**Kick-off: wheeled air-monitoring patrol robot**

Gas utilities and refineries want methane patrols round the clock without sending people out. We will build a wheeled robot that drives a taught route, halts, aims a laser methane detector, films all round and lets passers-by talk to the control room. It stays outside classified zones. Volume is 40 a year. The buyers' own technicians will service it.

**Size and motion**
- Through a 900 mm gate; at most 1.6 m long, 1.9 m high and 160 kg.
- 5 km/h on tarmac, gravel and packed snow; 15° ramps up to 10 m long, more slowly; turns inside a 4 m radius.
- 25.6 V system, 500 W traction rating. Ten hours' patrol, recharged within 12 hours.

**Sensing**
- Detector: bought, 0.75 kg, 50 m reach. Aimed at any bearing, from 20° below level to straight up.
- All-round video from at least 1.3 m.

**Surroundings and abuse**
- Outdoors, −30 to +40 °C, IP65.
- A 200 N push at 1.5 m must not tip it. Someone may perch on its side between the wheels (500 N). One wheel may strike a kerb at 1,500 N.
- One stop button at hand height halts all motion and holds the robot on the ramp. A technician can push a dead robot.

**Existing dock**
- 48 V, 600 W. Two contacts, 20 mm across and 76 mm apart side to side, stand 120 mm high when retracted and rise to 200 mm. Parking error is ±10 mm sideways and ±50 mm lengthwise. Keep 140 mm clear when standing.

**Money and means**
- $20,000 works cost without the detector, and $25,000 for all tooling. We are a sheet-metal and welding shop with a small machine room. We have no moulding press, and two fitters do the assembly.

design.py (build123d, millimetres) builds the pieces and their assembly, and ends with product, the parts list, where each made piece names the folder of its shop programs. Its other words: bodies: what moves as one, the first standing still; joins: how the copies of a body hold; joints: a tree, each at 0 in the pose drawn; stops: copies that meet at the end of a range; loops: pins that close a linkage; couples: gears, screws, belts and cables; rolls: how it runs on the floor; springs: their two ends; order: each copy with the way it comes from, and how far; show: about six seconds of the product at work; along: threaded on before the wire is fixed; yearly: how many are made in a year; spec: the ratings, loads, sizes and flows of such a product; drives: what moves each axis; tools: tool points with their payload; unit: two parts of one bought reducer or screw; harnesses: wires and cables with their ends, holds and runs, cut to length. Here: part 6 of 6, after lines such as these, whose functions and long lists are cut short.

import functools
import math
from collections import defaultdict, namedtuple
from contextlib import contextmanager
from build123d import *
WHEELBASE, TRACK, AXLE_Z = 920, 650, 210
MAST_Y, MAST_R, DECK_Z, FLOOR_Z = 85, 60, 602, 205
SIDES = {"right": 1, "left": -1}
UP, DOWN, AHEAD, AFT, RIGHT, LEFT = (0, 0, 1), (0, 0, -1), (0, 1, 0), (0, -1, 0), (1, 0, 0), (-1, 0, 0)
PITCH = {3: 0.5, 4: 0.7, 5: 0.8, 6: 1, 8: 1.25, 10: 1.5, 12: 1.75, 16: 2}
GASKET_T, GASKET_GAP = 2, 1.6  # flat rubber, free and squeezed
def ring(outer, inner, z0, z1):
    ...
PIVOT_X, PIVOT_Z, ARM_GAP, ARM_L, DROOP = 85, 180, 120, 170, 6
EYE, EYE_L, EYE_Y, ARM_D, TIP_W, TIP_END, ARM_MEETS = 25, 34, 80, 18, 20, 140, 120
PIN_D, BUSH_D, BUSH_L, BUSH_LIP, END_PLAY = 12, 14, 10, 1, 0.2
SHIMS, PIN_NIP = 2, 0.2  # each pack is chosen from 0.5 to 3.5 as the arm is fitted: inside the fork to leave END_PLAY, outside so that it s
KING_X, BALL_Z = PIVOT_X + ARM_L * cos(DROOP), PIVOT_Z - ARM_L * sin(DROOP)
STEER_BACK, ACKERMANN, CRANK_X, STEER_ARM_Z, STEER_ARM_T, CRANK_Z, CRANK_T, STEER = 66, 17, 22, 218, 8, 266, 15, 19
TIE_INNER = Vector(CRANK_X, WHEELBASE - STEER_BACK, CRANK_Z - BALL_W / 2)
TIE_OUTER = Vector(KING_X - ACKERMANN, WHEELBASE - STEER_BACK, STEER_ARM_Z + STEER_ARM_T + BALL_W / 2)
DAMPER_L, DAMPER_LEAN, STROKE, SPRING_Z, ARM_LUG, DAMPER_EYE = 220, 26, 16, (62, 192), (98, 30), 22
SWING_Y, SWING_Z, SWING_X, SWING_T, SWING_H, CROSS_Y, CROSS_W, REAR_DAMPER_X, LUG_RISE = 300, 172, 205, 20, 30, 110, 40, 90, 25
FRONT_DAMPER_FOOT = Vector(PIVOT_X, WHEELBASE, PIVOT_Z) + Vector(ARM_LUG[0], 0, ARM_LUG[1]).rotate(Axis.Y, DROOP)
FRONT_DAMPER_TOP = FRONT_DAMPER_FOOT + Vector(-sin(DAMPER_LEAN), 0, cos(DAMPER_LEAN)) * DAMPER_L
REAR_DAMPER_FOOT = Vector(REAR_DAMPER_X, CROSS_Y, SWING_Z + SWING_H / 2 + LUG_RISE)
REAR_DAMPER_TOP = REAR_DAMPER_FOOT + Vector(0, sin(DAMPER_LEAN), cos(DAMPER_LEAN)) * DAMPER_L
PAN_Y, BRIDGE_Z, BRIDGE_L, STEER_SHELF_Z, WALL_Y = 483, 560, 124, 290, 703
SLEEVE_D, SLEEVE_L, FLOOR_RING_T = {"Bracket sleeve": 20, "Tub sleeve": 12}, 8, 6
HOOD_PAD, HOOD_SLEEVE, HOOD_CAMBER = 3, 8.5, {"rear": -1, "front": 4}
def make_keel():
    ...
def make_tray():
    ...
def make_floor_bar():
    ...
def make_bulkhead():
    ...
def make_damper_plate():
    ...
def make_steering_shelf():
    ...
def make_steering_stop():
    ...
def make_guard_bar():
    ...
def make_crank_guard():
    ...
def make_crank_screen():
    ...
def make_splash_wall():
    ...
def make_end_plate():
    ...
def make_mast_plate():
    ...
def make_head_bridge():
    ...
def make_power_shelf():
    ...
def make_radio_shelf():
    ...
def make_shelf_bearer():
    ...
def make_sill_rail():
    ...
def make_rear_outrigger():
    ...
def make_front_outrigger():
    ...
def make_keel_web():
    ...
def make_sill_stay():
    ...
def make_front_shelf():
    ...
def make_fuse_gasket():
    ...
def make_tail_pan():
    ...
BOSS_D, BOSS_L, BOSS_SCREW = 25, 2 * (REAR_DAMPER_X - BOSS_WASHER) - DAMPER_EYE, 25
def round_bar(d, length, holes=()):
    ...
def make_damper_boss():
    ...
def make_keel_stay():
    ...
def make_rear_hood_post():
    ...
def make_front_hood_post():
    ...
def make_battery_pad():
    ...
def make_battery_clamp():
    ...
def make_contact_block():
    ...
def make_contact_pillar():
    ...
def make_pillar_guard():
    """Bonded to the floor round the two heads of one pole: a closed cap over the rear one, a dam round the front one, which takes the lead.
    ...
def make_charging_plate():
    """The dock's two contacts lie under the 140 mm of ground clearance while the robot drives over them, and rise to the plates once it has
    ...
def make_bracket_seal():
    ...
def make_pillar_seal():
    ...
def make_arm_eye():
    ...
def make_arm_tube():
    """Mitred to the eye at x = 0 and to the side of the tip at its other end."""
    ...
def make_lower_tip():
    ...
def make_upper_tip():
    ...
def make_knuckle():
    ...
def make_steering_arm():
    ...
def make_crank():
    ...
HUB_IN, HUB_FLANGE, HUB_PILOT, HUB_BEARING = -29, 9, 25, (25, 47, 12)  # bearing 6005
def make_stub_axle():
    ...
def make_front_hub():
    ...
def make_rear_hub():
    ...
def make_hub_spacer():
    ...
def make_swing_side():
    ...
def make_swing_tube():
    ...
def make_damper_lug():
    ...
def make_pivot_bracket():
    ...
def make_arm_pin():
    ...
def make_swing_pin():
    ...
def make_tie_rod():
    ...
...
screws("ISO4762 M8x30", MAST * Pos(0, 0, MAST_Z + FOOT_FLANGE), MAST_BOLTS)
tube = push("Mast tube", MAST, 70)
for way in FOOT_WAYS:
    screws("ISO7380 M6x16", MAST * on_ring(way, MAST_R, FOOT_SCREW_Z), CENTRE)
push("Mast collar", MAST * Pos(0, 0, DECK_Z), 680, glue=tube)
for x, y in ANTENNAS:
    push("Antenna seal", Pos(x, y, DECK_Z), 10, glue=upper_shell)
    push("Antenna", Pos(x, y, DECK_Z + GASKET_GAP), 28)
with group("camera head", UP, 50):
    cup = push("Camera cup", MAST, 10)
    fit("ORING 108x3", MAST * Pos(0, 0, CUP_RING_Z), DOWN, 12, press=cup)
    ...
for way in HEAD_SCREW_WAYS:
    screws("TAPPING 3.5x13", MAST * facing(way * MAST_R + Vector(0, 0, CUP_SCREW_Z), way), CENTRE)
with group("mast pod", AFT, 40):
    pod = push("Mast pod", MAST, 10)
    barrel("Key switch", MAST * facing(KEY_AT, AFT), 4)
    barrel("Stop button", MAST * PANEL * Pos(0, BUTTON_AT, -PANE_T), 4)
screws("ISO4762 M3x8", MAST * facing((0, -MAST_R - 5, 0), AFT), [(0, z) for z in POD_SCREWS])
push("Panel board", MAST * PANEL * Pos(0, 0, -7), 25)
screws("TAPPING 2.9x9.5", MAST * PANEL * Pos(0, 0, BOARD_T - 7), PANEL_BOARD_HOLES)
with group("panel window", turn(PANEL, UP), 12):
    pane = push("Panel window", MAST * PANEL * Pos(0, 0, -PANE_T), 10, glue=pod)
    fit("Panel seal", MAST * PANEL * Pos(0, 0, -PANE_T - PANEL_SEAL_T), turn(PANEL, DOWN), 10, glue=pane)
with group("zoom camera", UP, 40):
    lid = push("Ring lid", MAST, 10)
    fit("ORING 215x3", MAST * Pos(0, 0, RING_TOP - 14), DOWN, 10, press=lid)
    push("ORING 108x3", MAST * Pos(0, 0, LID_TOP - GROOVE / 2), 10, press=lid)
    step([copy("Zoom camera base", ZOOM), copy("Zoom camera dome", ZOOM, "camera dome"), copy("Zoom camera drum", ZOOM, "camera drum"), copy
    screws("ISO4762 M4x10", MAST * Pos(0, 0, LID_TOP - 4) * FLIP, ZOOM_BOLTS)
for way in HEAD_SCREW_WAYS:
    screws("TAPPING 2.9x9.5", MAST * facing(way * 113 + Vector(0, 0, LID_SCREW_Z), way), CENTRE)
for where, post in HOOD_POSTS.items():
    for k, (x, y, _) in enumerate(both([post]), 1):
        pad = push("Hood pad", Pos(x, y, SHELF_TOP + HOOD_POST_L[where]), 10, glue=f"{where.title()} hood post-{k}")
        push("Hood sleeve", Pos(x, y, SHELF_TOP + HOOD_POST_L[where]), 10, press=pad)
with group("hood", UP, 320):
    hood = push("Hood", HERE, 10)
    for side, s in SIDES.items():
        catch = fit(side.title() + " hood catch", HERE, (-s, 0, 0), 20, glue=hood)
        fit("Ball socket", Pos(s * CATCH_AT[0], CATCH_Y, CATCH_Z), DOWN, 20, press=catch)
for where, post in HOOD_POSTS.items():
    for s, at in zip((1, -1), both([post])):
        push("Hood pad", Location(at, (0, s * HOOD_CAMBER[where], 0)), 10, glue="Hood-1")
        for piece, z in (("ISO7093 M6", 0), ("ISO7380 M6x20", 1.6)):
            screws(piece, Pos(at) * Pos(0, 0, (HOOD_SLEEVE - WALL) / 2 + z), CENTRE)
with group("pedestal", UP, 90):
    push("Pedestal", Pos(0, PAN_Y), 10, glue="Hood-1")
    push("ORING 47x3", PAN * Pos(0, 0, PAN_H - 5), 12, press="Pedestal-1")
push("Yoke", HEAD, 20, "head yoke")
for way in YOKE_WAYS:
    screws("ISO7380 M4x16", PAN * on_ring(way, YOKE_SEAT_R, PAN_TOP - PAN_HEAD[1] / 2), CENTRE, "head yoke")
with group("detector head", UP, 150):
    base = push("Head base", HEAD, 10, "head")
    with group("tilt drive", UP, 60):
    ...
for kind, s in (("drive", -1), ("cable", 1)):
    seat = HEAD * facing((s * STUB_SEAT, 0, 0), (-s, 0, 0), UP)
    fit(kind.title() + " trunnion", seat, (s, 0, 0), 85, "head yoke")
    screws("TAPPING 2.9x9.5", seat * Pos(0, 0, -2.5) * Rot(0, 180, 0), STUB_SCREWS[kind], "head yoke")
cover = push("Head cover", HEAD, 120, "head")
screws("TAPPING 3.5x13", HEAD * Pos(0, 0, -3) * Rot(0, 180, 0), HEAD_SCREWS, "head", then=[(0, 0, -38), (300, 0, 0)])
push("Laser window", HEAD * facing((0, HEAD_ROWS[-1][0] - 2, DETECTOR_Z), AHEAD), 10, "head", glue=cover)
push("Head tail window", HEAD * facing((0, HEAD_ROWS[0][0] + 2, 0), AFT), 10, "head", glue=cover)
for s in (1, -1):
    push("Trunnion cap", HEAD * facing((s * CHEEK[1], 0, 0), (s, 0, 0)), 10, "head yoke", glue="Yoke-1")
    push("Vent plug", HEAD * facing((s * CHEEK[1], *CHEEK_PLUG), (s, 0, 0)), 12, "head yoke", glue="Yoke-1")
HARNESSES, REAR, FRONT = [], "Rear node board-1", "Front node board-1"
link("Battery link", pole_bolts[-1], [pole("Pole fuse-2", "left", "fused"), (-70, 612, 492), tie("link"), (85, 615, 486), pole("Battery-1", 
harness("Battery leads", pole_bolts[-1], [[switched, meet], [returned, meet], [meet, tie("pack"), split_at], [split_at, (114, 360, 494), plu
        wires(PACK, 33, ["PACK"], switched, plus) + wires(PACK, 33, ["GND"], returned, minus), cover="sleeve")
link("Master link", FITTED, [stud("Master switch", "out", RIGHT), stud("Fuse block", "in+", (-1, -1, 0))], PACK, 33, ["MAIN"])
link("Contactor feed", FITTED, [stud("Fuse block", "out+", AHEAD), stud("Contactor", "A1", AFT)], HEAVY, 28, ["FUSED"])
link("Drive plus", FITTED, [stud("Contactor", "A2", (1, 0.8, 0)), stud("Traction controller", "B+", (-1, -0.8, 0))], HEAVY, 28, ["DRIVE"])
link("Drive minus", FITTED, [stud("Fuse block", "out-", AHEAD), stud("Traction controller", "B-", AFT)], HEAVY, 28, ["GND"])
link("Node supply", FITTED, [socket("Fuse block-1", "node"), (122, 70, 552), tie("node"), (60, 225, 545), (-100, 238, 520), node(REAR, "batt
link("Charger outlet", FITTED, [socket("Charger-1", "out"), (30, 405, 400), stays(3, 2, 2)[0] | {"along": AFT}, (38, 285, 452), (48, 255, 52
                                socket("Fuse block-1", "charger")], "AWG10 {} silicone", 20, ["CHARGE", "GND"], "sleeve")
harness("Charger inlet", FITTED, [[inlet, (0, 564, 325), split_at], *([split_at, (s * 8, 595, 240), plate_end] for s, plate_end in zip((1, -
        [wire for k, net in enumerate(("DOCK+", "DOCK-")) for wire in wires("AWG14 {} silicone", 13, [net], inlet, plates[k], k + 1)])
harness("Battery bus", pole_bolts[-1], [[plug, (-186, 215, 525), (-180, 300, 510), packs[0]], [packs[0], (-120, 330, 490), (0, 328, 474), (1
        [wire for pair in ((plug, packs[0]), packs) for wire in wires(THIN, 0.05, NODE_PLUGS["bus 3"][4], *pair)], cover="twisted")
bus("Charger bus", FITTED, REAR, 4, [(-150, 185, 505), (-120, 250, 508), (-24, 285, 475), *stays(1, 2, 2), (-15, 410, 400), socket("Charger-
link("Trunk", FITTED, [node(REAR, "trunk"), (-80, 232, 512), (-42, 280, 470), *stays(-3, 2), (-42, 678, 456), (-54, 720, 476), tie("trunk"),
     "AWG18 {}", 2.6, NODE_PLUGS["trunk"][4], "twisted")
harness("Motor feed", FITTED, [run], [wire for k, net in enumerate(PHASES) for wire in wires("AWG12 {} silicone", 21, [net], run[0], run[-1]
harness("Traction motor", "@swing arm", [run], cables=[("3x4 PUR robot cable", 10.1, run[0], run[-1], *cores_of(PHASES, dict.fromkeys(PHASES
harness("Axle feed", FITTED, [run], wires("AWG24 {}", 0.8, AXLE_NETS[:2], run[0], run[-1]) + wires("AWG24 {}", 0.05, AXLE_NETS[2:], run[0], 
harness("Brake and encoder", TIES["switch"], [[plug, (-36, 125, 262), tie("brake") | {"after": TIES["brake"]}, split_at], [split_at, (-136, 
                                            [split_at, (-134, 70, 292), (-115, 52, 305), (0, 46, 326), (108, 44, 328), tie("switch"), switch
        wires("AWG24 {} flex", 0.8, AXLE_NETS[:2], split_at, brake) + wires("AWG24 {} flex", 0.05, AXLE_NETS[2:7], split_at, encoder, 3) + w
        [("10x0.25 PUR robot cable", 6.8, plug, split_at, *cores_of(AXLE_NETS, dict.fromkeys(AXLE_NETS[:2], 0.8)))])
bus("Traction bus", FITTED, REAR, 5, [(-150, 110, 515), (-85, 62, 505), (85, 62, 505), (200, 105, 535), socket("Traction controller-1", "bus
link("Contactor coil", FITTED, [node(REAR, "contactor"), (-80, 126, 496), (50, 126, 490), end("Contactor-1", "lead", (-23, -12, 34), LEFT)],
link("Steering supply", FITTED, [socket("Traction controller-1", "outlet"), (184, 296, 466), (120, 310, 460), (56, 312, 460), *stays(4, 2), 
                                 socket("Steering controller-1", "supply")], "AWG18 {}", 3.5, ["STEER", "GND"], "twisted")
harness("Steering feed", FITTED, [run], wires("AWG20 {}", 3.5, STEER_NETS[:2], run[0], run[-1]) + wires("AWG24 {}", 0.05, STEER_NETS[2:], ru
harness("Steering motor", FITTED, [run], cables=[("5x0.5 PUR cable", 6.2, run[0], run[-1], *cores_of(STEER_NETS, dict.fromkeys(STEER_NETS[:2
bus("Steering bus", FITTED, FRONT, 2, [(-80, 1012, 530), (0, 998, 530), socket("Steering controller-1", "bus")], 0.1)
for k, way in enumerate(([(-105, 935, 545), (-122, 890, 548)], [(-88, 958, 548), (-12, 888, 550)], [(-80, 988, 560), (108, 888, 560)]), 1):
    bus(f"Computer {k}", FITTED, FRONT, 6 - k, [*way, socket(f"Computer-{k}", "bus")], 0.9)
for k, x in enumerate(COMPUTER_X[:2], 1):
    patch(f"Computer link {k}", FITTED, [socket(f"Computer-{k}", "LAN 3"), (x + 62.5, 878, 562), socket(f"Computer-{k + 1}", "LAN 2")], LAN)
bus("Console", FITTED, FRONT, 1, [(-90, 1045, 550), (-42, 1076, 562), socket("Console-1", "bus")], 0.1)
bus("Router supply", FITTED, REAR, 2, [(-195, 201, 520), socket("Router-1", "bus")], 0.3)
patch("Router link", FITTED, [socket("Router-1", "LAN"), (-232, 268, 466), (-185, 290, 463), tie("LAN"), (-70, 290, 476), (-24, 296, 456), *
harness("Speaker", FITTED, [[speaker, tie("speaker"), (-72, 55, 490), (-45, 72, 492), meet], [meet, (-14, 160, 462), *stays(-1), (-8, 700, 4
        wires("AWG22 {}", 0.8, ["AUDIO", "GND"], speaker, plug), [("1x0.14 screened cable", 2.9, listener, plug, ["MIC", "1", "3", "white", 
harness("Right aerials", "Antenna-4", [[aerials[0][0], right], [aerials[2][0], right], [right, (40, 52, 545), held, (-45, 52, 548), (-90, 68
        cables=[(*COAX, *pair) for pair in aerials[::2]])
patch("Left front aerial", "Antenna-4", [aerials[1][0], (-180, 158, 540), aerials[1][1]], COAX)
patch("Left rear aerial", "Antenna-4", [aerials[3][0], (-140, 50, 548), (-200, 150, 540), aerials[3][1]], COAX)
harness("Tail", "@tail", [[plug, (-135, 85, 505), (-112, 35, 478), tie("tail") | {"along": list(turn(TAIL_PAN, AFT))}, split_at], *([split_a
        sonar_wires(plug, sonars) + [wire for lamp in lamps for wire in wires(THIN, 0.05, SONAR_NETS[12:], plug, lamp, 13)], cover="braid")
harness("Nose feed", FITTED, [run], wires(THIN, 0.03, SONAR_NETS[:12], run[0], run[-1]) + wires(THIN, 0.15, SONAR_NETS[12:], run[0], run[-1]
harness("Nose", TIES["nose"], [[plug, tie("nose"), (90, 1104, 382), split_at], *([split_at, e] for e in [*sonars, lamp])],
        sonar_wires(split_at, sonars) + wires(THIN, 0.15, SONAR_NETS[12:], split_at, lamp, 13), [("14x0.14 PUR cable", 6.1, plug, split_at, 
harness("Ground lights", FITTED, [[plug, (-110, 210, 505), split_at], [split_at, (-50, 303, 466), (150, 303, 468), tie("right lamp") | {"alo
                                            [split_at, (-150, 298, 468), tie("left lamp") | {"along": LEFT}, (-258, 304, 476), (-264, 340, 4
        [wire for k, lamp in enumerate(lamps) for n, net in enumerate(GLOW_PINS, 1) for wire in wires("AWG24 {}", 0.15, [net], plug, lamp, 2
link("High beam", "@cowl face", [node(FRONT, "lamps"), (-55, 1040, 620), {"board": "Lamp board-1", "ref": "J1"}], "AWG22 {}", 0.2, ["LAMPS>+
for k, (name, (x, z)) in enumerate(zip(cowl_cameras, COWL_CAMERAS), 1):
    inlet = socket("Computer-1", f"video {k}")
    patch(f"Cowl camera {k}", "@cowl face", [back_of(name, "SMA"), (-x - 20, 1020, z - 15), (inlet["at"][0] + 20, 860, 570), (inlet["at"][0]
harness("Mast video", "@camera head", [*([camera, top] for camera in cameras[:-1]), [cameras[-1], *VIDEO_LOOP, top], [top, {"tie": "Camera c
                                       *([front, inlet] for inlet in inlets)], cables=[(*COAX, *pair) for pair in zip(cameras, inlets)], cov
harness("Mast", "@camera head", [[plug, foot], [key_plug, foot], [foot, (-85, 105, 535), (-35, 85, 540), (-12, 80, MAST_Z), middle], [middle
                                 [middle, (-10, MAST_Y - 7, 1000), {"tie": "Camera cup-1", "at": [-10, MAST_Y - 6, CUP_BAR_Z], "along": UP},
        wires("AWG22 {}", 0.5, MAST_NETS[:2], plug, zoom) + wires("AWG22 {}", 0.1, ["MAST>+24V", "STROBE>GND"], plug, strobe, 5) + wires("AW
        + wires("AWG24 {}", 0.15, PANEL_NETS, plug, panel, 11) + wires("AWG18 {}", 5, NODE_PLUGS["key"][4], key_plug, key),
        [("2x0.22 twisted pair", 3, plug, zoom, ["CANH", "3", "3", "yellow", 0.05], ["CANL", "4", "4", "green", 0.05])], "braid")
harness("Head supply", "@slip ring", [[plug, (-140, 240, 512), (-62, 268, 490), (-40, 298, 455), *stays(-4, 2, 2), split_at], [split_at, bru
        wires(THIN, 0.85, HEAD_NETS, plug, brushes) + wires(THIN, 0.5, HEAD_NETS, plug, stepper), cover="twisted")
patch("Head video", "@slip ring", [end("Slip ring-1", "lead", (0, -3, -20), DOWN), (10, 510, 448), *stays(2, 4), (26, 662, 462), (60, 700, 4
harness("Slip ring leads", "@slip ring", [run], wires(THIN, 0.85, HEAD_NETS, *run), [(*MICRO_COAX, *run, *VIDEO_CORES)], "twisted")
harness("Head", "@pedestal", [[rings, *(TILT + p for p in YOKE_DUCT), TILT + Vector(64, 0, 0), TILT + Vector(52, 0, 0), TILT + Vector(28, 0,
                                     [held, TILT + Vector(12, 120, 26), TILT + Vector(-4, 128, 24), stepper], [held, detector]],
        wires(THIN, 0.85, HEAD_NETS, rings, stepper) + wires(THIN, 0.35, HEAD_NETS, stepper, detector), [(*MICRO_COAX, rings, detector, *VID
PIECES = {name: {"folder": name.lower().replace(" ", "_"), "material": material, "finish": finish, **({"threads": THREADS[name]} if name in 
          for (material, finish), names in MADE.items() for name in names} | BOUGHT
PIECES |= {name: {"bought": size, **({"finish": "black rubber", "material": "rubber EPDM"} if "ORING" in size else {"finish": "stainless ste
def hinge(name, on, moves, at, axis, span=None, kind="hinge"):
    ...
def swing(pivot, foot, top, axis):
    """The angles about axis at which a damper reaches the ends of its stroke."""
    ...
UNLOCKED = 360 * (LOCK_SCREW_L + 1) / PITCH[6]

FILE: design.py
JOINTS = [hinge("steering", "frame", "crank", (0, WHEELBASE, CRANK_Z), UP, [-STEER, STEER]),
          hinge("rear suspension", "frame", "swing arm", (0, SWING_Y, SWING_Z), RIGHT, swing((REAR_DAMPER_X, SWING_Y, SWING_Z), REAR_DAMPER_FOOT, REAR_DAMPER_TOP, RIGHT)),
          hinge("lever lock", "swing arm", "lever lock", point(AXLE, *LOCK_AT), RIGHT, [0, UNLOCKED], "screw") | {"pitch": PITCH[6], "comes_out": True},
          hinge("freewheel", "swing arm", "freewheel lever", (AXLE * LEVER).position, LEFT, [0, LEVER_THROW]) | {"holds_by": ["Freewheel lever-1", "Transaxle-1"], "after": {"lever lock": UNLOCKED}},
          hinge("master switch", "frame", "master knob", MASTER.position, turn(MASTER, DOWN), [0, 90]) | {"holds_by": ["Master knob-1", "Master switch-1"]},
          hinge("head pan", "frame", "head yoke", (0, PAN_Y, PAN_Z + PAN_TOP), UP, [-180, 180]),
          hinge("head tilt", "head yoke", "head", TILT, RIGHT, [-20, 90]),
          hinge("pan rotor", "frame", "pan rotor", (WORM_OFFSET, PAN_Y, BRIDGE_Z - GEAR_T / 2), AHEAD),
          hinge("tilt rotor", "head", "tilt rotor", TILT + Vector(TILT_GEAR_X, 0, WORM_OFFSET), AHEAD),
          hinge("camera pan", "frame", "camera dome", (0, MAST_Y, LID_TOP + ZOOM_BASE), UP),
          hinge("camera tilt", "camera dome", "camera drum", (0, MAST_Y, ZOOM_Z), RIGHT, [-15, 90])]
LOOPS, SPRINGS = [], []
for k, (side, s) in enumerate(SIDES.items(), 1):
    def mine(p):
        return Vector(s * p.X, p.Y, p.Z)

    JOINTS += [hinge(side + " suspension", "frame", side + " lower arm", (s * PIVOT_X, WHEELBASE, PIVOT_Z), (0, -s, 0), swing((PIVOT_X, WHEELBASE, PIVOT_Z), FRONT_DAMPER_FOOT, FRONT_DAMPER_TOP, AFT)),
               hinge(side + " upper arm", "frame", side + " upper arm", (s * PIVOT_X, WHEELBASE, PIVOT_Z + ARM_GAP), (0, -s, 0)),
               hinge(side + " knuckle", side + " lower arm", side + " knuckle", (s * KING_X, WHEELBASE, BALL_Z), UP, kind="ball"),
               hinge(side + " tie rod", "crank", side + " tie rod", mine(TIE_INNER), mine(TIE_OUTER - TIE_INNER).normalized(), kind="ball"),
               hinge(side + " front wheel", side + " knuckle", side + " front wheel", (s * TRACK / 2, WHEELBASE, AXLE_Z), LEFT),
               hinge(side + " rear wheel", "swing arm", side + " rear wheel", (s * TRACK / 2, 0, AXLE_Z), LEFT)]
    LOOPS += [{"between": [side + " upper arm", side + " knuckle"], "type": "ball", "at": [s * KING_X, WHEELBASE, BALL_Z + ARM_GAP], "axis": UP},
              {"between": [side + " tie rod", side + " knuckle"], "type": "ball", "at": list(mine(TIE_OUTER)), "axis": UP}]
    for n, axle, arm, foot, top, axis in ((k, "front", side + " lower arm", FRONT_DAMPER_FOOT, FRONT_DAMPER_TOP, AHEAD), (k + 2, "rear", "swing arm", REAR_DAMPER_FOOT, REAR_DAMPER_TOP, RIGHT)):
        name, foot, way = f"{side} {axle} damper", mine(foot), mine(top - foot).normalized()
        JOINTS += [hinge(name, arm, name, foot, axis), hinge(name + " stroke", name, name + " rod", foot + way * PISTON_Z, way, kind="slide")]
        LOOPS.append({"between": [name + " rod", "frame"], "at": list(mine(top)), "axis": axis})
        SPRINGS.append({"copy": f"Damper spring-{n}", "from": [name, list(foot + way * SPRING_Z[0])], "to": [name + " rod", list(foot + way * SPRING_Z[1])]})


def copies(piece, shape):
    return [place * shape for place in PLACES[piece]]


if __name__ == "__main__":
    assembly = Compound(children=[
        *copies("Tray", make_tray()),  # Tray
        *copies("Floor bar", make_floor_bar()),  # Floor bar
        *copies("Keel", make_keel()),  # Keel
        *copies("Splash wall", make_splash_wall()),  # Splash wall
        *copies("Keel stay", make_keel_stay()),  # Keel stay
        *copies("Damper boss", make_damper_boss()),  # Damper boss
        *copies("Steering shelf", make_steering_shelf()),  # Steering shelf
        *copies("Steering stop", make_steering_stop()),  # Steering stop
        *copies("Crank screen", make_crank_screen()),  # Crank screen
        *copies("Guard bar", make_guard_bar()),  # Guard bar
        *copies("Crank guard", make_crank_guard()),  # Crank guard
        *copies("Bulkhead", make_bulkhead()),  # Bulkhead
        *copies("Damper plate", make_damper_plate()),  # Damper plate
        *copies("End plate", make_end_plate()),  # End plate
        *copies("Tail pan", make_tail_pan()),  # Tail pan
        *copies("Keel web", make_keel_web()),  # Keel web
        *copies("Mast plate", make_mast_plate()),  # Mast plate
        *copies("Head bridge", make_head_bridge()),  # Head bridge
        *copies("Front shelf", make_front_shelf()),  # Front shelf
        *copies("Rear outrigger", make_rear_outrigger()),  # Rear outrigger
        *copies("Front outrigger", make_front_outrigger()),  # Front outrigger
        *copies("Shelf bearer", make_shelf_bearer()),  # Shelf bearer
        *copies("Sill stay", make_sill_stay()),  # Sill stay
        *copies("Sill rail", make_sill_rail()),  # Sill rail
        *copies("Clinch nut M4", make_standard("CLINCH M4")),  # Clinch nut M4
        *copies("Clinch stud", make_clinch_stud()),  # Clinch stud
        *copies("Steering gearmotor", make_steering_gearmotor()),  # Steering gearmotor
        *copies("Steering shaft", make_steering_shaft()),  # Steering shaft
        *copies("Steering gear", make_steering_gear()),  # Steering gear
        *copies("Steering clutch", make_steering_clutch()),  # Steering clutch
        *copies("Cap screw M6x16", make_standard("ISO4762 M6x16")),  # Cap screw M6x16
        *copies("Crank key", make_crank_key()),  # Crank key
        *copies("Crank", make_crank()),  # Crank
        *copies("Wide washer M8", make_standard("ISO7093 M8")),  # Wide washer M8
        *copies("Cap screw M8x20", make_standard("ISO4762 M8x20")),  # Cap screw M8x20
        *copies("Charger", make_box("Charger")),  # Charger
        *copies("Cap screw M4x8", make_standard("ISO4762 M4x8")),  # Cap screw M4x8
        *copies("Tail seal", make_tail_seal()),  # Tail seal
        *copies("Floor seal", make_floor_seal()),  # Floor seal
        *copies("Keel seal", make_keel_seal()),  # Keel seal
        *copies("Corner seal", make_corner_seal()),  # Corner seal
        *copies("Well seal", make_well_seal()),  # Well seal
        *copies("Tub", make_tub()),  # Tub
        *copies("Contact block", make_contact_block()),  # Contact block
        *copies("Contact pillar", make_contact_pillar()),  # Contact pillar
        *copies("Charging plate", make_charging_plate()),  # Charging plate
        *copies("Countersunk screw M4x10", make_standard("ISO10642 M4x10")),  # Countersunk screw M4x10
        *copies("Socket washer M25", ring(31, 25, 0, GASKET_T)),  # Socket washer M25
        *copies("Motor socket", make_port("M23")),  # Motor socket
        *copies("Socket nut M25", make_ring_nut(25)),  # Socket nut M25
        *copies("Socket washer M16", ring(22, 16, 0, GASKET_T)),  # Socket washer M16
        *copies("Axle socket", make_port("M12")),  # Axle socket
        *copies("Steering socket", make_port("M12")),  # Steering socket
        *copies("Nose socket", make_port("M12")),  # Nose socket
        *copies("Socket nut M16", make_ring_nut(16)),  # Socket nut M16
        *copies("Vent plug", make_plug(8, 8, 13, 2)),  # Vent plug
        *copies("Bracket sleeve", ring(SLEEVE_D["Bracket sleeve"], 8.4, 0, SLEEVE_L)),  # Bracket sleeve
        *copies("Tub sleeve", ring(SLEEVE_D["Tub sleeve"], 8.4, 0, SLEEVE_L)),  # Tub sleeve
        *copies("Bracket seal", make_bracket_seal()),  # Bracket seal
        *copies("Pillar seal", make_pillar_seal()),  # Pillar seal
        *copies("Pillar guard", make_pillar_guard()),  # Pillar guard
        *copies("Drain valve", make_drain_valve()),  # Drain valve
        *copies("Pivot bracket", make_pivot_bracket()),  # Pivot bracket
        *copies("Lamp gasket", make_lamp_gasket()),  # Lamp gasket
        *copies("Ground light", make_ground_light()),  # Ground light
        *copies("Button screw M5x20", make_standard("ISO7380 M5x20")),  # Button screw M5x20
        *copies("Lower tip", make_lower_tip()),  # Lower tip
        *copies("Arm tube", make_arm_tube()),  # Arm tube
        *copies("Arm eye", make_arm_eye()),  # Arm eye
        *copies("Flanged bush", make_flanged_bush()),  # Flanged bush
        *copies("Plain bush", ring(BUSH_D, PIN_D + 0.06, 0, TIP_W)),  # Plain bush
        *copies("Rod end", make_rod_end()),  # Rod end
        *copies("Rod end ball", make_rod_end_ball()),  # Rod end ball
        *copies("Jam nut M12", make_standard("ISO4035 M12")),  # Jam nut M12
        *copies("Shim pack", ring(18, PIN_D + 0.1, 0, SHIMS)),  # Shim pack
        *copies("Arm pin", make_arm_pin()),  # Arm pin
        *copies("Wide washer M6", make_standard("ISO7093 M6")),  # Wide washer M6
        *copies("Button screw M6x16", make_standard("ISO7380 M6x16")),  # Button screw M6x16
        *copies("Damper body", make_damper_body()),  # Damper body
        *copies("Damper rod", make_damper_rod()),  # Damper rod
        *copies("Damper spring", make_damper_spring()),  # Damper spring
        *copies("Shoulder screw", make_shoulder_screw(30)),  # Shoulder screw
        *copies("Washer M10", make_standard("ISO7089 M10")),  # Washer M10
        *copies("Locknut M10", make_standard("ISO7040 M10")),  # Locknut M10
        *copies("Upper tip", make_upper_tip()),  # Upper tip
        *copies("Knuckle", make_knuckle()),  # Knuckle
        *copies("Stub axle", make_stub_axle()),  # Stub axle
        *copies("Steering arm", make_steering_arm()),  # Steering arm
        *copies("Hex bolt M10x35", make_standard("ISO4017 M10x35")),  # Hex bolt M10x35
        *copies("Tie rod", make_tie_rod()),  # Tie rod
        *copies("Hex bolt M10x45", make_standard("ISO4017 M10x45")),  # Hex bolt M10x45
        *copies("Front hub", make_front_hub()),  # Front hub
        *copies("Hub bearing inner ring", make_bearing_ring(HUB_BEARING, True)),  # Hub bearing inner ring
        *copies("Hub bearing outer ring", make_bearing_ring(HUB_BEARING, False)),  # Hub bearing outer ring
        *copies("Hub spacer", make_hub_spacer()),  # Hub spacer
        *copies("Washer M16", make_standard("ISO7089 M16")),  # Washer M16
        *copies("Locknut M16", make_standard("ISO7040 M16")),  # Locknut M16
        *copies("Wheel", make_wheel()),  # Wheel
        *copies("Tyre", make_tyre()),  # Tyre
        *copies("Hex bolt M8x25", make_standard("ISO4017 M8x25")),  # Hex bolt M8x25
        *copies("Damper boot", make_damper_boot()),  # Damper boot
        *copies("Washer M12", make_standard("ISO7089 M12")),  # Washer M12
        *copies("Short shoulder screw", make_shoulder_screw(BOSS_SCREW)),  # Short shoulder screw
        *copies("Grommet", make_grommet()),  # Grommet
        *copies("Steering controller", make_box("Steering controller")),  # Steering controller
        *copies("Computer", make_box("Computer")),  # Computer
        *copies("Console", make_box("Console")),  # Console
        *copies("Board spacer", make_board_spacer()),  # Board spacer
        *copies("Front node board", make_node_board()),  # Front node board
        *copies("Cap screw M3x6", make_standard("ISO4762 M3x6")),  # Cap screw M3x6
        *copies("Front hood post", make_front_hood_post()),  # Front hood post
        *copies("Speaker", make_speaker()),  # Speaker
        *copies("Microphone", make_barrel("Microphone")),  # Microphone
        *copies("Tie mount", make_tie_mount()),  # Tie mount
        *copies("Shelf stud", make_shelf_stud()),  # Shelf stud
        *copies("Power shelf", make_power_shelf()),  # Power shelf
        *copies("Traction controller", make_box("Traction controller")),  # Traction controller
        *copies("Locknut M5", make_standard("ISO7040 M5")),  # Locknut M5
        *copies("Contactor", make_box("Contactor")),  # Contactor
        *copies("Fuse gasket", make_fuse_gasket()),  # Fuse gasket
        *copies("Fuse block", make_fuse_block()),  # Fuse block
        *copies("Fuse lid", make_fuse_lid()),  # Fuse lid
        *copies("Master switch", make_master_switch()),  # Master switch
        *copies("Master knob", make_master_knob()),  # Master knob
        *copies("Rear hood post", make_rear_hood_post()),  # Rear hood post
        *copies("Radio shelf", make_radio_shelf()),  # Radio shelf
        *copies("Router", make_box("Router")),  # Router
        *copies("Rear node board", make_node_board()),  # Rear node board
        *copies("Button screw M5x8", make_standard("ISO7380 M5x8")),  # Button screw M5x8
        *copies("Worm gear case", make_worm_case()),  # Worm gear case
        *copies("Stepper motor", make_stepper()),  # Stepper motor
        *copies("Output encoder", make_output_encoder()),  # Output encoder
        *copies("Worm wheel", make_worm_wheel()),  # Worm wheel
        *copies("Clutch hub", make_clutch_hub()),  # Clutch hub
        *copies("Worm and rotor", make_worm_rotor()),  # Worm and rotor
        *copies("Cap screw M3x12", make_standard("ISO4762 M3x12")),  # Cap screw M3x12
        *copies("Pan housing", make_pan_housing()),  # Pan housing
        *copies("Pan bearing inner ring", make_bearing_ring(PAN_BEARING, True)),  # Pan bearing inner ring
        *copies("Pan bearing outer ring", make_bearing_ring(PAN_BEARING, False)),  # Pan bearing outer ring
        *copies("Pan spacer", make_pan_spacer()),  # Pan spacer
        *copies("Shaft seal", ring(32, 24, 0, 4)),  # Shaft seal
        *copies("Pan shaft", make_pan_shaft()),  # Pan shaft
        *copies("Dowel 4x10", make_standard("ISO2338 4x10")),  # Dowel 4x10
        *copies("Ring nut M20", make_ring_nut(20)),  # Ring nut M20
        *copies("Slip ring holder", make_slip_ring_holder()),  # Slip ring holder
        *copies("Slip ring", make_slip_ring()),  # Slip ring
        *copies("Slip ring rotor", make_slip_ring_rotor()),  # Slip ring rotor
        *copies("Tapping screw 2.9x9.5", make_standard("TAPPING 2.9x9.5")),  # Tapping screw 2.9x9.5
        *copies("Slip ring coupling", ring(9.2, 5, 0, 12)),  # Slip ring coupling
        *copies("Cap screw M4x10", make_standard("ISO4762 M4x10")),  # Cap screw M4x10
        *copies("Swing tube", make_swing_tube()),  # Swing tube
        *copies("Swing side", make_swing_side()),  # Swing side
        *copies("Damper lug", make_damper_lug()),  # Damper lug
        *copies("Transaxle", make_transaxle()),  # Transaxle
        *copies("Freewheel lever", make_freewheel_lever()),  # Freewheel lever
        *copies("Freewheel switch", make_freewheel_switch()),  # Freewheel switch
        *copies("Lever lock screw", make_standard(f"ISO7380 M6x{LOCK_SCREW_L}")),  # Lever lock screw
        *copies("Half shaft", make_half_shaft()),  # Half shaft
        *copies("Traction motor", can(96, GEAR_CASE_X[0] - MOTOR_X[0])),  # Traction motor
        *copies("Brake", can(80, MOTOR_X[0] - MOTOR_X[1])),  # Brake
        *copies("Motor encoder", can(56, MOTOR_X[1] - MOTOR_X[2])),  # Motor encoder
        *copies("Cap screw M8x25", make_standard("ISO4762 M8x25")),  # Cap screw M8x25
        *copies("Drive cover", make_drive_cover()),  # Drive cover
        *copies("Button screw M5x12", make_standard("ISO7380 M5x12")),  # Button screw M5x12
        *copies("Swing pin", make_swing_pin()),  # Swing pin
        *copies("Axle key", make_key(*AXLE_KEY[:2])),  # Axle key
        *copies("Rear hub", make_rear_hub()),  # Rear hub
        *copies("Nose", make_nose()),  # Nose
        *copies("Sonar", make_barrel("Sonar")),  # Sonar
        *copies("Ring nut M18", make_ring_nut(18)),  # Ring nut M18
        *copies("Status lamp", make_lamp(*STATUS_LAMP[:2], 6, STATUS_LAMP_RIM)),  # Status lamp
        *copies("Bumper", make_bumper()),  # Bumper
        *copies("Button screw M8x16", make_standard("ISO7380 M8x16")),  # Button screw M8x16
        *copies("Battery pad", make_battery_pad()),  # Battery pad
        *copies("Battery", make_battery()),  # Battery
        *copies("Threaded rod M6x275", make_standard("ROD M6x275")),  # Threaded rod M6x275
        *copies("Battery clamp", make_battery_clamp()),  # Battery clamp
        *copies("Locknut M6", make_standard("ISO7040 M6")),  # Locknut M6
        *copies("Pole fuse", make_pole_fuse()),  # Pole fuse
        *copies("Wave washer M8", make_standard("DIN137 M8")),  # Wave washer M8
        *copies("Hex bolt M8x12", make_standard("ISO4017 M8x12")),  # Hex bolt M8x12
        *copies("Pole cap", make_pole_cap()),  # Pole cap
        *copies("Tail panel", make_tail_panel()),  # Tail panel
        *copies("Tail lamp", make_lamp(*TAIL_LAMP_SIZE, 9.4, 2)),  # Tail lamp
        *copies("Tapping screw 3.5x13", make_standard("TAPPING 3.5x13")),  # Tapping screw 3.5x13
        *copies("Sill seal", make_sill_seal()),  # Sill seal
        *copies("Seam cord", make_seam_cord()),  # Seam cord
        *copies("Upper shell", make_upper_shell()),  # Upper shell
        *copies("Sealing washer", ring(15, 5.3, 0, 1.2)),  # Sealing washer
        *copies("Ball stud", make_ball_stud()),  # Ball stud
        *copies("Hood seal", make_hood_seal()),  # Hood seal
        *copies("Coaming", make_coaming()),  # Coaming
        *copies("Hood cord", make_hood_cord()),  # Hood cord
        *copies("Cowl face", make_cowl_face()),  # Cowl face
        *copies("Right cowl stay", make_right_cowl_stay()),  # Right cowl stay
        *copies("Left cowl stay", make_left_cowl_stay()),  # Left cowl stay
        *copies("Cowl bezel", make_cowl_bezel()),  # Cowl bezel
        *copies("Cowl seal", make_cowl_seal()),  # Cowl seal
        *copies("Camera", make_barrel("Camera")),  # Camera
        *copies("Ring nut M24", make_ring_nut(24)),  # Ring nut M24
        *copies("Lamp lens", make_plug(20, 10, 23, 2)),  # Lamp lens
        *copies("Lamp board", make_lamp_board()),  # Lamp board
        *copies("Console seal", make_console_seal()),  # Console seal
        *copies("Console cover", make_console_cover()),  # Console cover
        *copies("Button screw M4x10", make_standard("ISO7380 M4x10")),  # Button screw M4x10
        *copies("Mast foot", make_mast_foot()),  # Mast foot
        *copies("Cap screw M8x30", make_standard("ISO4762 M8x30")),  # Cap screw M8x30
        *copies("Mast tube", make_mast_tube()),  # Mast tube
        *copies("Mast collar", make_mast_collar()),  # Mast collar
        *copies("O-ring 100x4", make_standard("ORING 100x4")),  # O-ring 100x4
        *copies("Antenna seal", make_antenna_seal()),  # Antenna seal
        *copies("Antenna", make_antenna()),  # Antenna
        *copies("Camera cup", make_camera_cup()),  # Camera cup
        *copies("Camera ring", make_camera_ring()),  # Camera ring
        *copies("Strobe window", make_strobe_window()),  # Strobe window
        *copies("Strobe board", make_strobe_board()),  # Strobe board
        *copies("Mast pod", make_mast_pod()),  # Mast pod
        *copies("Key switch", make_barrel("Key switch")),  # Key switch
        *copies("Ring nut M19", make_ring_nut(19)),  # Ring nut M19
        *copies("Stop button", make_barrel("Stop button")),  # Stop button
        *copies("Ring nut M22", make_ring_nut(22)),  # Ring nut M22
        *copies("Cap screw M3x8", make_standard("ISO4762 M3x8")),  # Cap screw M3x8
        *copies("Panel board", make_panel_board()),  # Panel board
        *copies("Panel window", make_panel_window()),  # Panel window
        *copies("Panel seal", make_panel_seal()),  # Panel seal
        *copies("Ring lid", make_ring_lid()),  # Ring lid
        *copies("O-ring 215x3", make_standard("ORING 215x3")),  # O-ring 215x3
        *copies("O-ring 108x3", make_standard("ORING 108x3")),  # O-ring 108x3
        *copies("Zoom camera base", make_zoom_camera_base()),  # Zoom camera base
        *copies("Zoom camera dome", make_zoom_camera_dome()),  # Zoom camera dome
        *copies("Zoom camera drum", make_zoom_camera_drum()),  # Zoom camera drum
        *copies("Zoom lens", make_zoom_lens()),  # Zoom lens
        *copies("Hood pad", make_hood_pad()),  # Hood pad
        *copies("Hood sleeve", ring(8, 6.2, 0, HOOD_SLEEVE)),  # Hood sleeve
        *copies("Hood", make_hood()),  # Hood
        *copies("Right hood catch", make_right_hood_catch()),  # Right hood catch
        *copies("Ball socket", make_ball_socket()),  # Ball socket
        *copies("Left hood catch", make_left_hood_catch()),  # Left hood catch
        *copies("Button screw M6x20", make_standard("ISO7380 M6x20")),  # Button screw M6x20
        *copies("Pedestal", make_pedestal()),  # Pedestal
        *copies("O-ring 47x3", make_standard("ORING 47x3")),  # O-ring 47x3
        *copies("Yoke", make_yoke()),  # Yoke
        *copies("Button screw M4x16", make_standard("ISO7380 M4x16")),  # Button screw M4x16
        *copies("Head base", make_head_base()),  # Head base
        *copies("Tilt carrier", make_tilt_carrier()),  # Tilt carrier
        *copies("Snap ring", make_snap_ring()),  # Snap ring
        *copies("Torque arm", make_torque_arm()),  # Torque arm
        *copies("Button screw M4x6", make_standard("ISO7380 M4x6")),  # Button screw M4x6
        *copies("Cap screw M4x12", make_standard("ISO4762 M4x12")),  # Cap screw M4x12
        *copies("Methane detector", make_methane_detector()),  # Methane detector
        *copies("Tilt bearing inner ring", make_bearing_ring(TILT_BEARING, True)),  # Tilt bearing inner ring
        *copies("Tilt bearing outer ring", make_bearing_ring(TILT_BEARING, False)),  # Tilt bearing outer ring
        *copies("Tilt seal", ring(TILT_BEARING[1], 2 * STUB_NECK_R, 0, 3)),  # Tilt seal
        *copies("Drive trunnion", make_drive_trunnion()),  # Drive trunnion
        *copies("Cable trunnion", make_cable_trunnion()),  # Cable trunnion
        *copies("Head cover", make_head_cover()),  # Head cover
        *copies("Laser window", round_bar(LASER_WINDOW_D, 2)),  # Laser window
        *copies("Head tail window", make_head_tail_window()),  # Head tail window
        *copies("Trunnion cap", make_trunnion_cap()),  # Trunnion cap
    ])

product = {
    "name": "Air-monitoring patrol robot",
    "yearly": 40,
    "pieces": PIECES,
    "bodies": dict(BODIES),
    "joins": JOINS,
    "joints": JOINTS,
    "stops": [{"joint": "freewheel", "at": at, "between": ["Freewheel lever-1", "Transaxle-1"]} for at in (0, LEVER_THROW)],
    "loops": LOOPS,
    "springs": SPRINGS,
    "couples": [{"follows": f"{axis} rotor", "drive": f"head {axis}", "ratio": WORM_RATIO, "between": [f"Worm and rotor-{k}", f"Worm wheel-{k}"], "unit": True} for k, axis in enumerate(("pan", "tilt"), 1)],
    "rolls": {"along": AHEAD, "wheels": [[f"{side} {end} wheel", f"Tyre-{2 * i + k}"] for i, end in enumerate(("front", "rear")) for k, side in enumerate(SIDES, 1)]},
    # One motor and brake serve both rear wheels through the differential; each wheel is listed with half the torque
    "drives": [*({"joint": side + " rear wheel", "by": ["Transaxle-1", f"Half shaft-{k}"], "rated": 27, "peak": 60, "speed": 450, "brake": True} for k, side in enumerate(SIDES, 1)),
               {"joint": "steering", "by": ["Steering gearmotor-1", "Steering shaft-1"], "rated": 25, "peak": 40, "speed": 45},
               {"joint": "head pan", "by": ["Stepper motor-1", "Worm and rotor-1"], "rated": 4.5, "peak": 6, "speed": 40},
               {"joint": "head tilt", "by": ["Stepper motor-2", "Worm and rotor-2"], "rated": 4.5, "peak": 6, "speed": 30},
               {"joint": "camera pan", "by": ["Zoom camera base-1", "Zoom camera dome-1"], "rated": 0.3, "peak": 0.5, "speed": 60},
               {"joint": "camera tilt", "by": ["Zoom camera dome-1", "Zoom camera drum-1"], "rated": 0.3, "peak": 0.5, "speed": 60}],
    "tools": [{"on": "Laser window-1", "at": list(TILT + Vector(0, HEAD_ROWS[-1][0], DETECTOR_Z)), "payload_kg": 0}],  # the head carries nothing but its detector
    "harnesses": HARNESSES,
    "order": STEPS[0],
    "show": [{"move": {"roll": 700, "camera pan": 180}, "seconds": 1.6},
             {"move": {"roll": 1000, "steering": STEER, "head tilt": 25, "camera tilt": 45}, "seconds": 1},
             {"move": {"head pan": 80, "head tilt": 5, "steering": -STEER}, "seconds": 1.3},
             {"move": {"head pan": -100, "head tilt": 60, "camera pan": 360, "camera tilt": -10}, "seconds": 1.6},
             {"move": {"roll": 0, "head pan": 0, "head tilt": 0, "steering": 0, "camera tilt": 0}, "seconds": 1.5}],
    # The thermostats of the packs' own heating mats open at 40 C.
    "spec": {"size": [795, 1410, 1710], "grams": 125000, "volts": 25.6, "watts": 500, "ip": 65, "run_hours": 10, "hot": {"Battery-1": 40, "Battery-2": 40}},
}
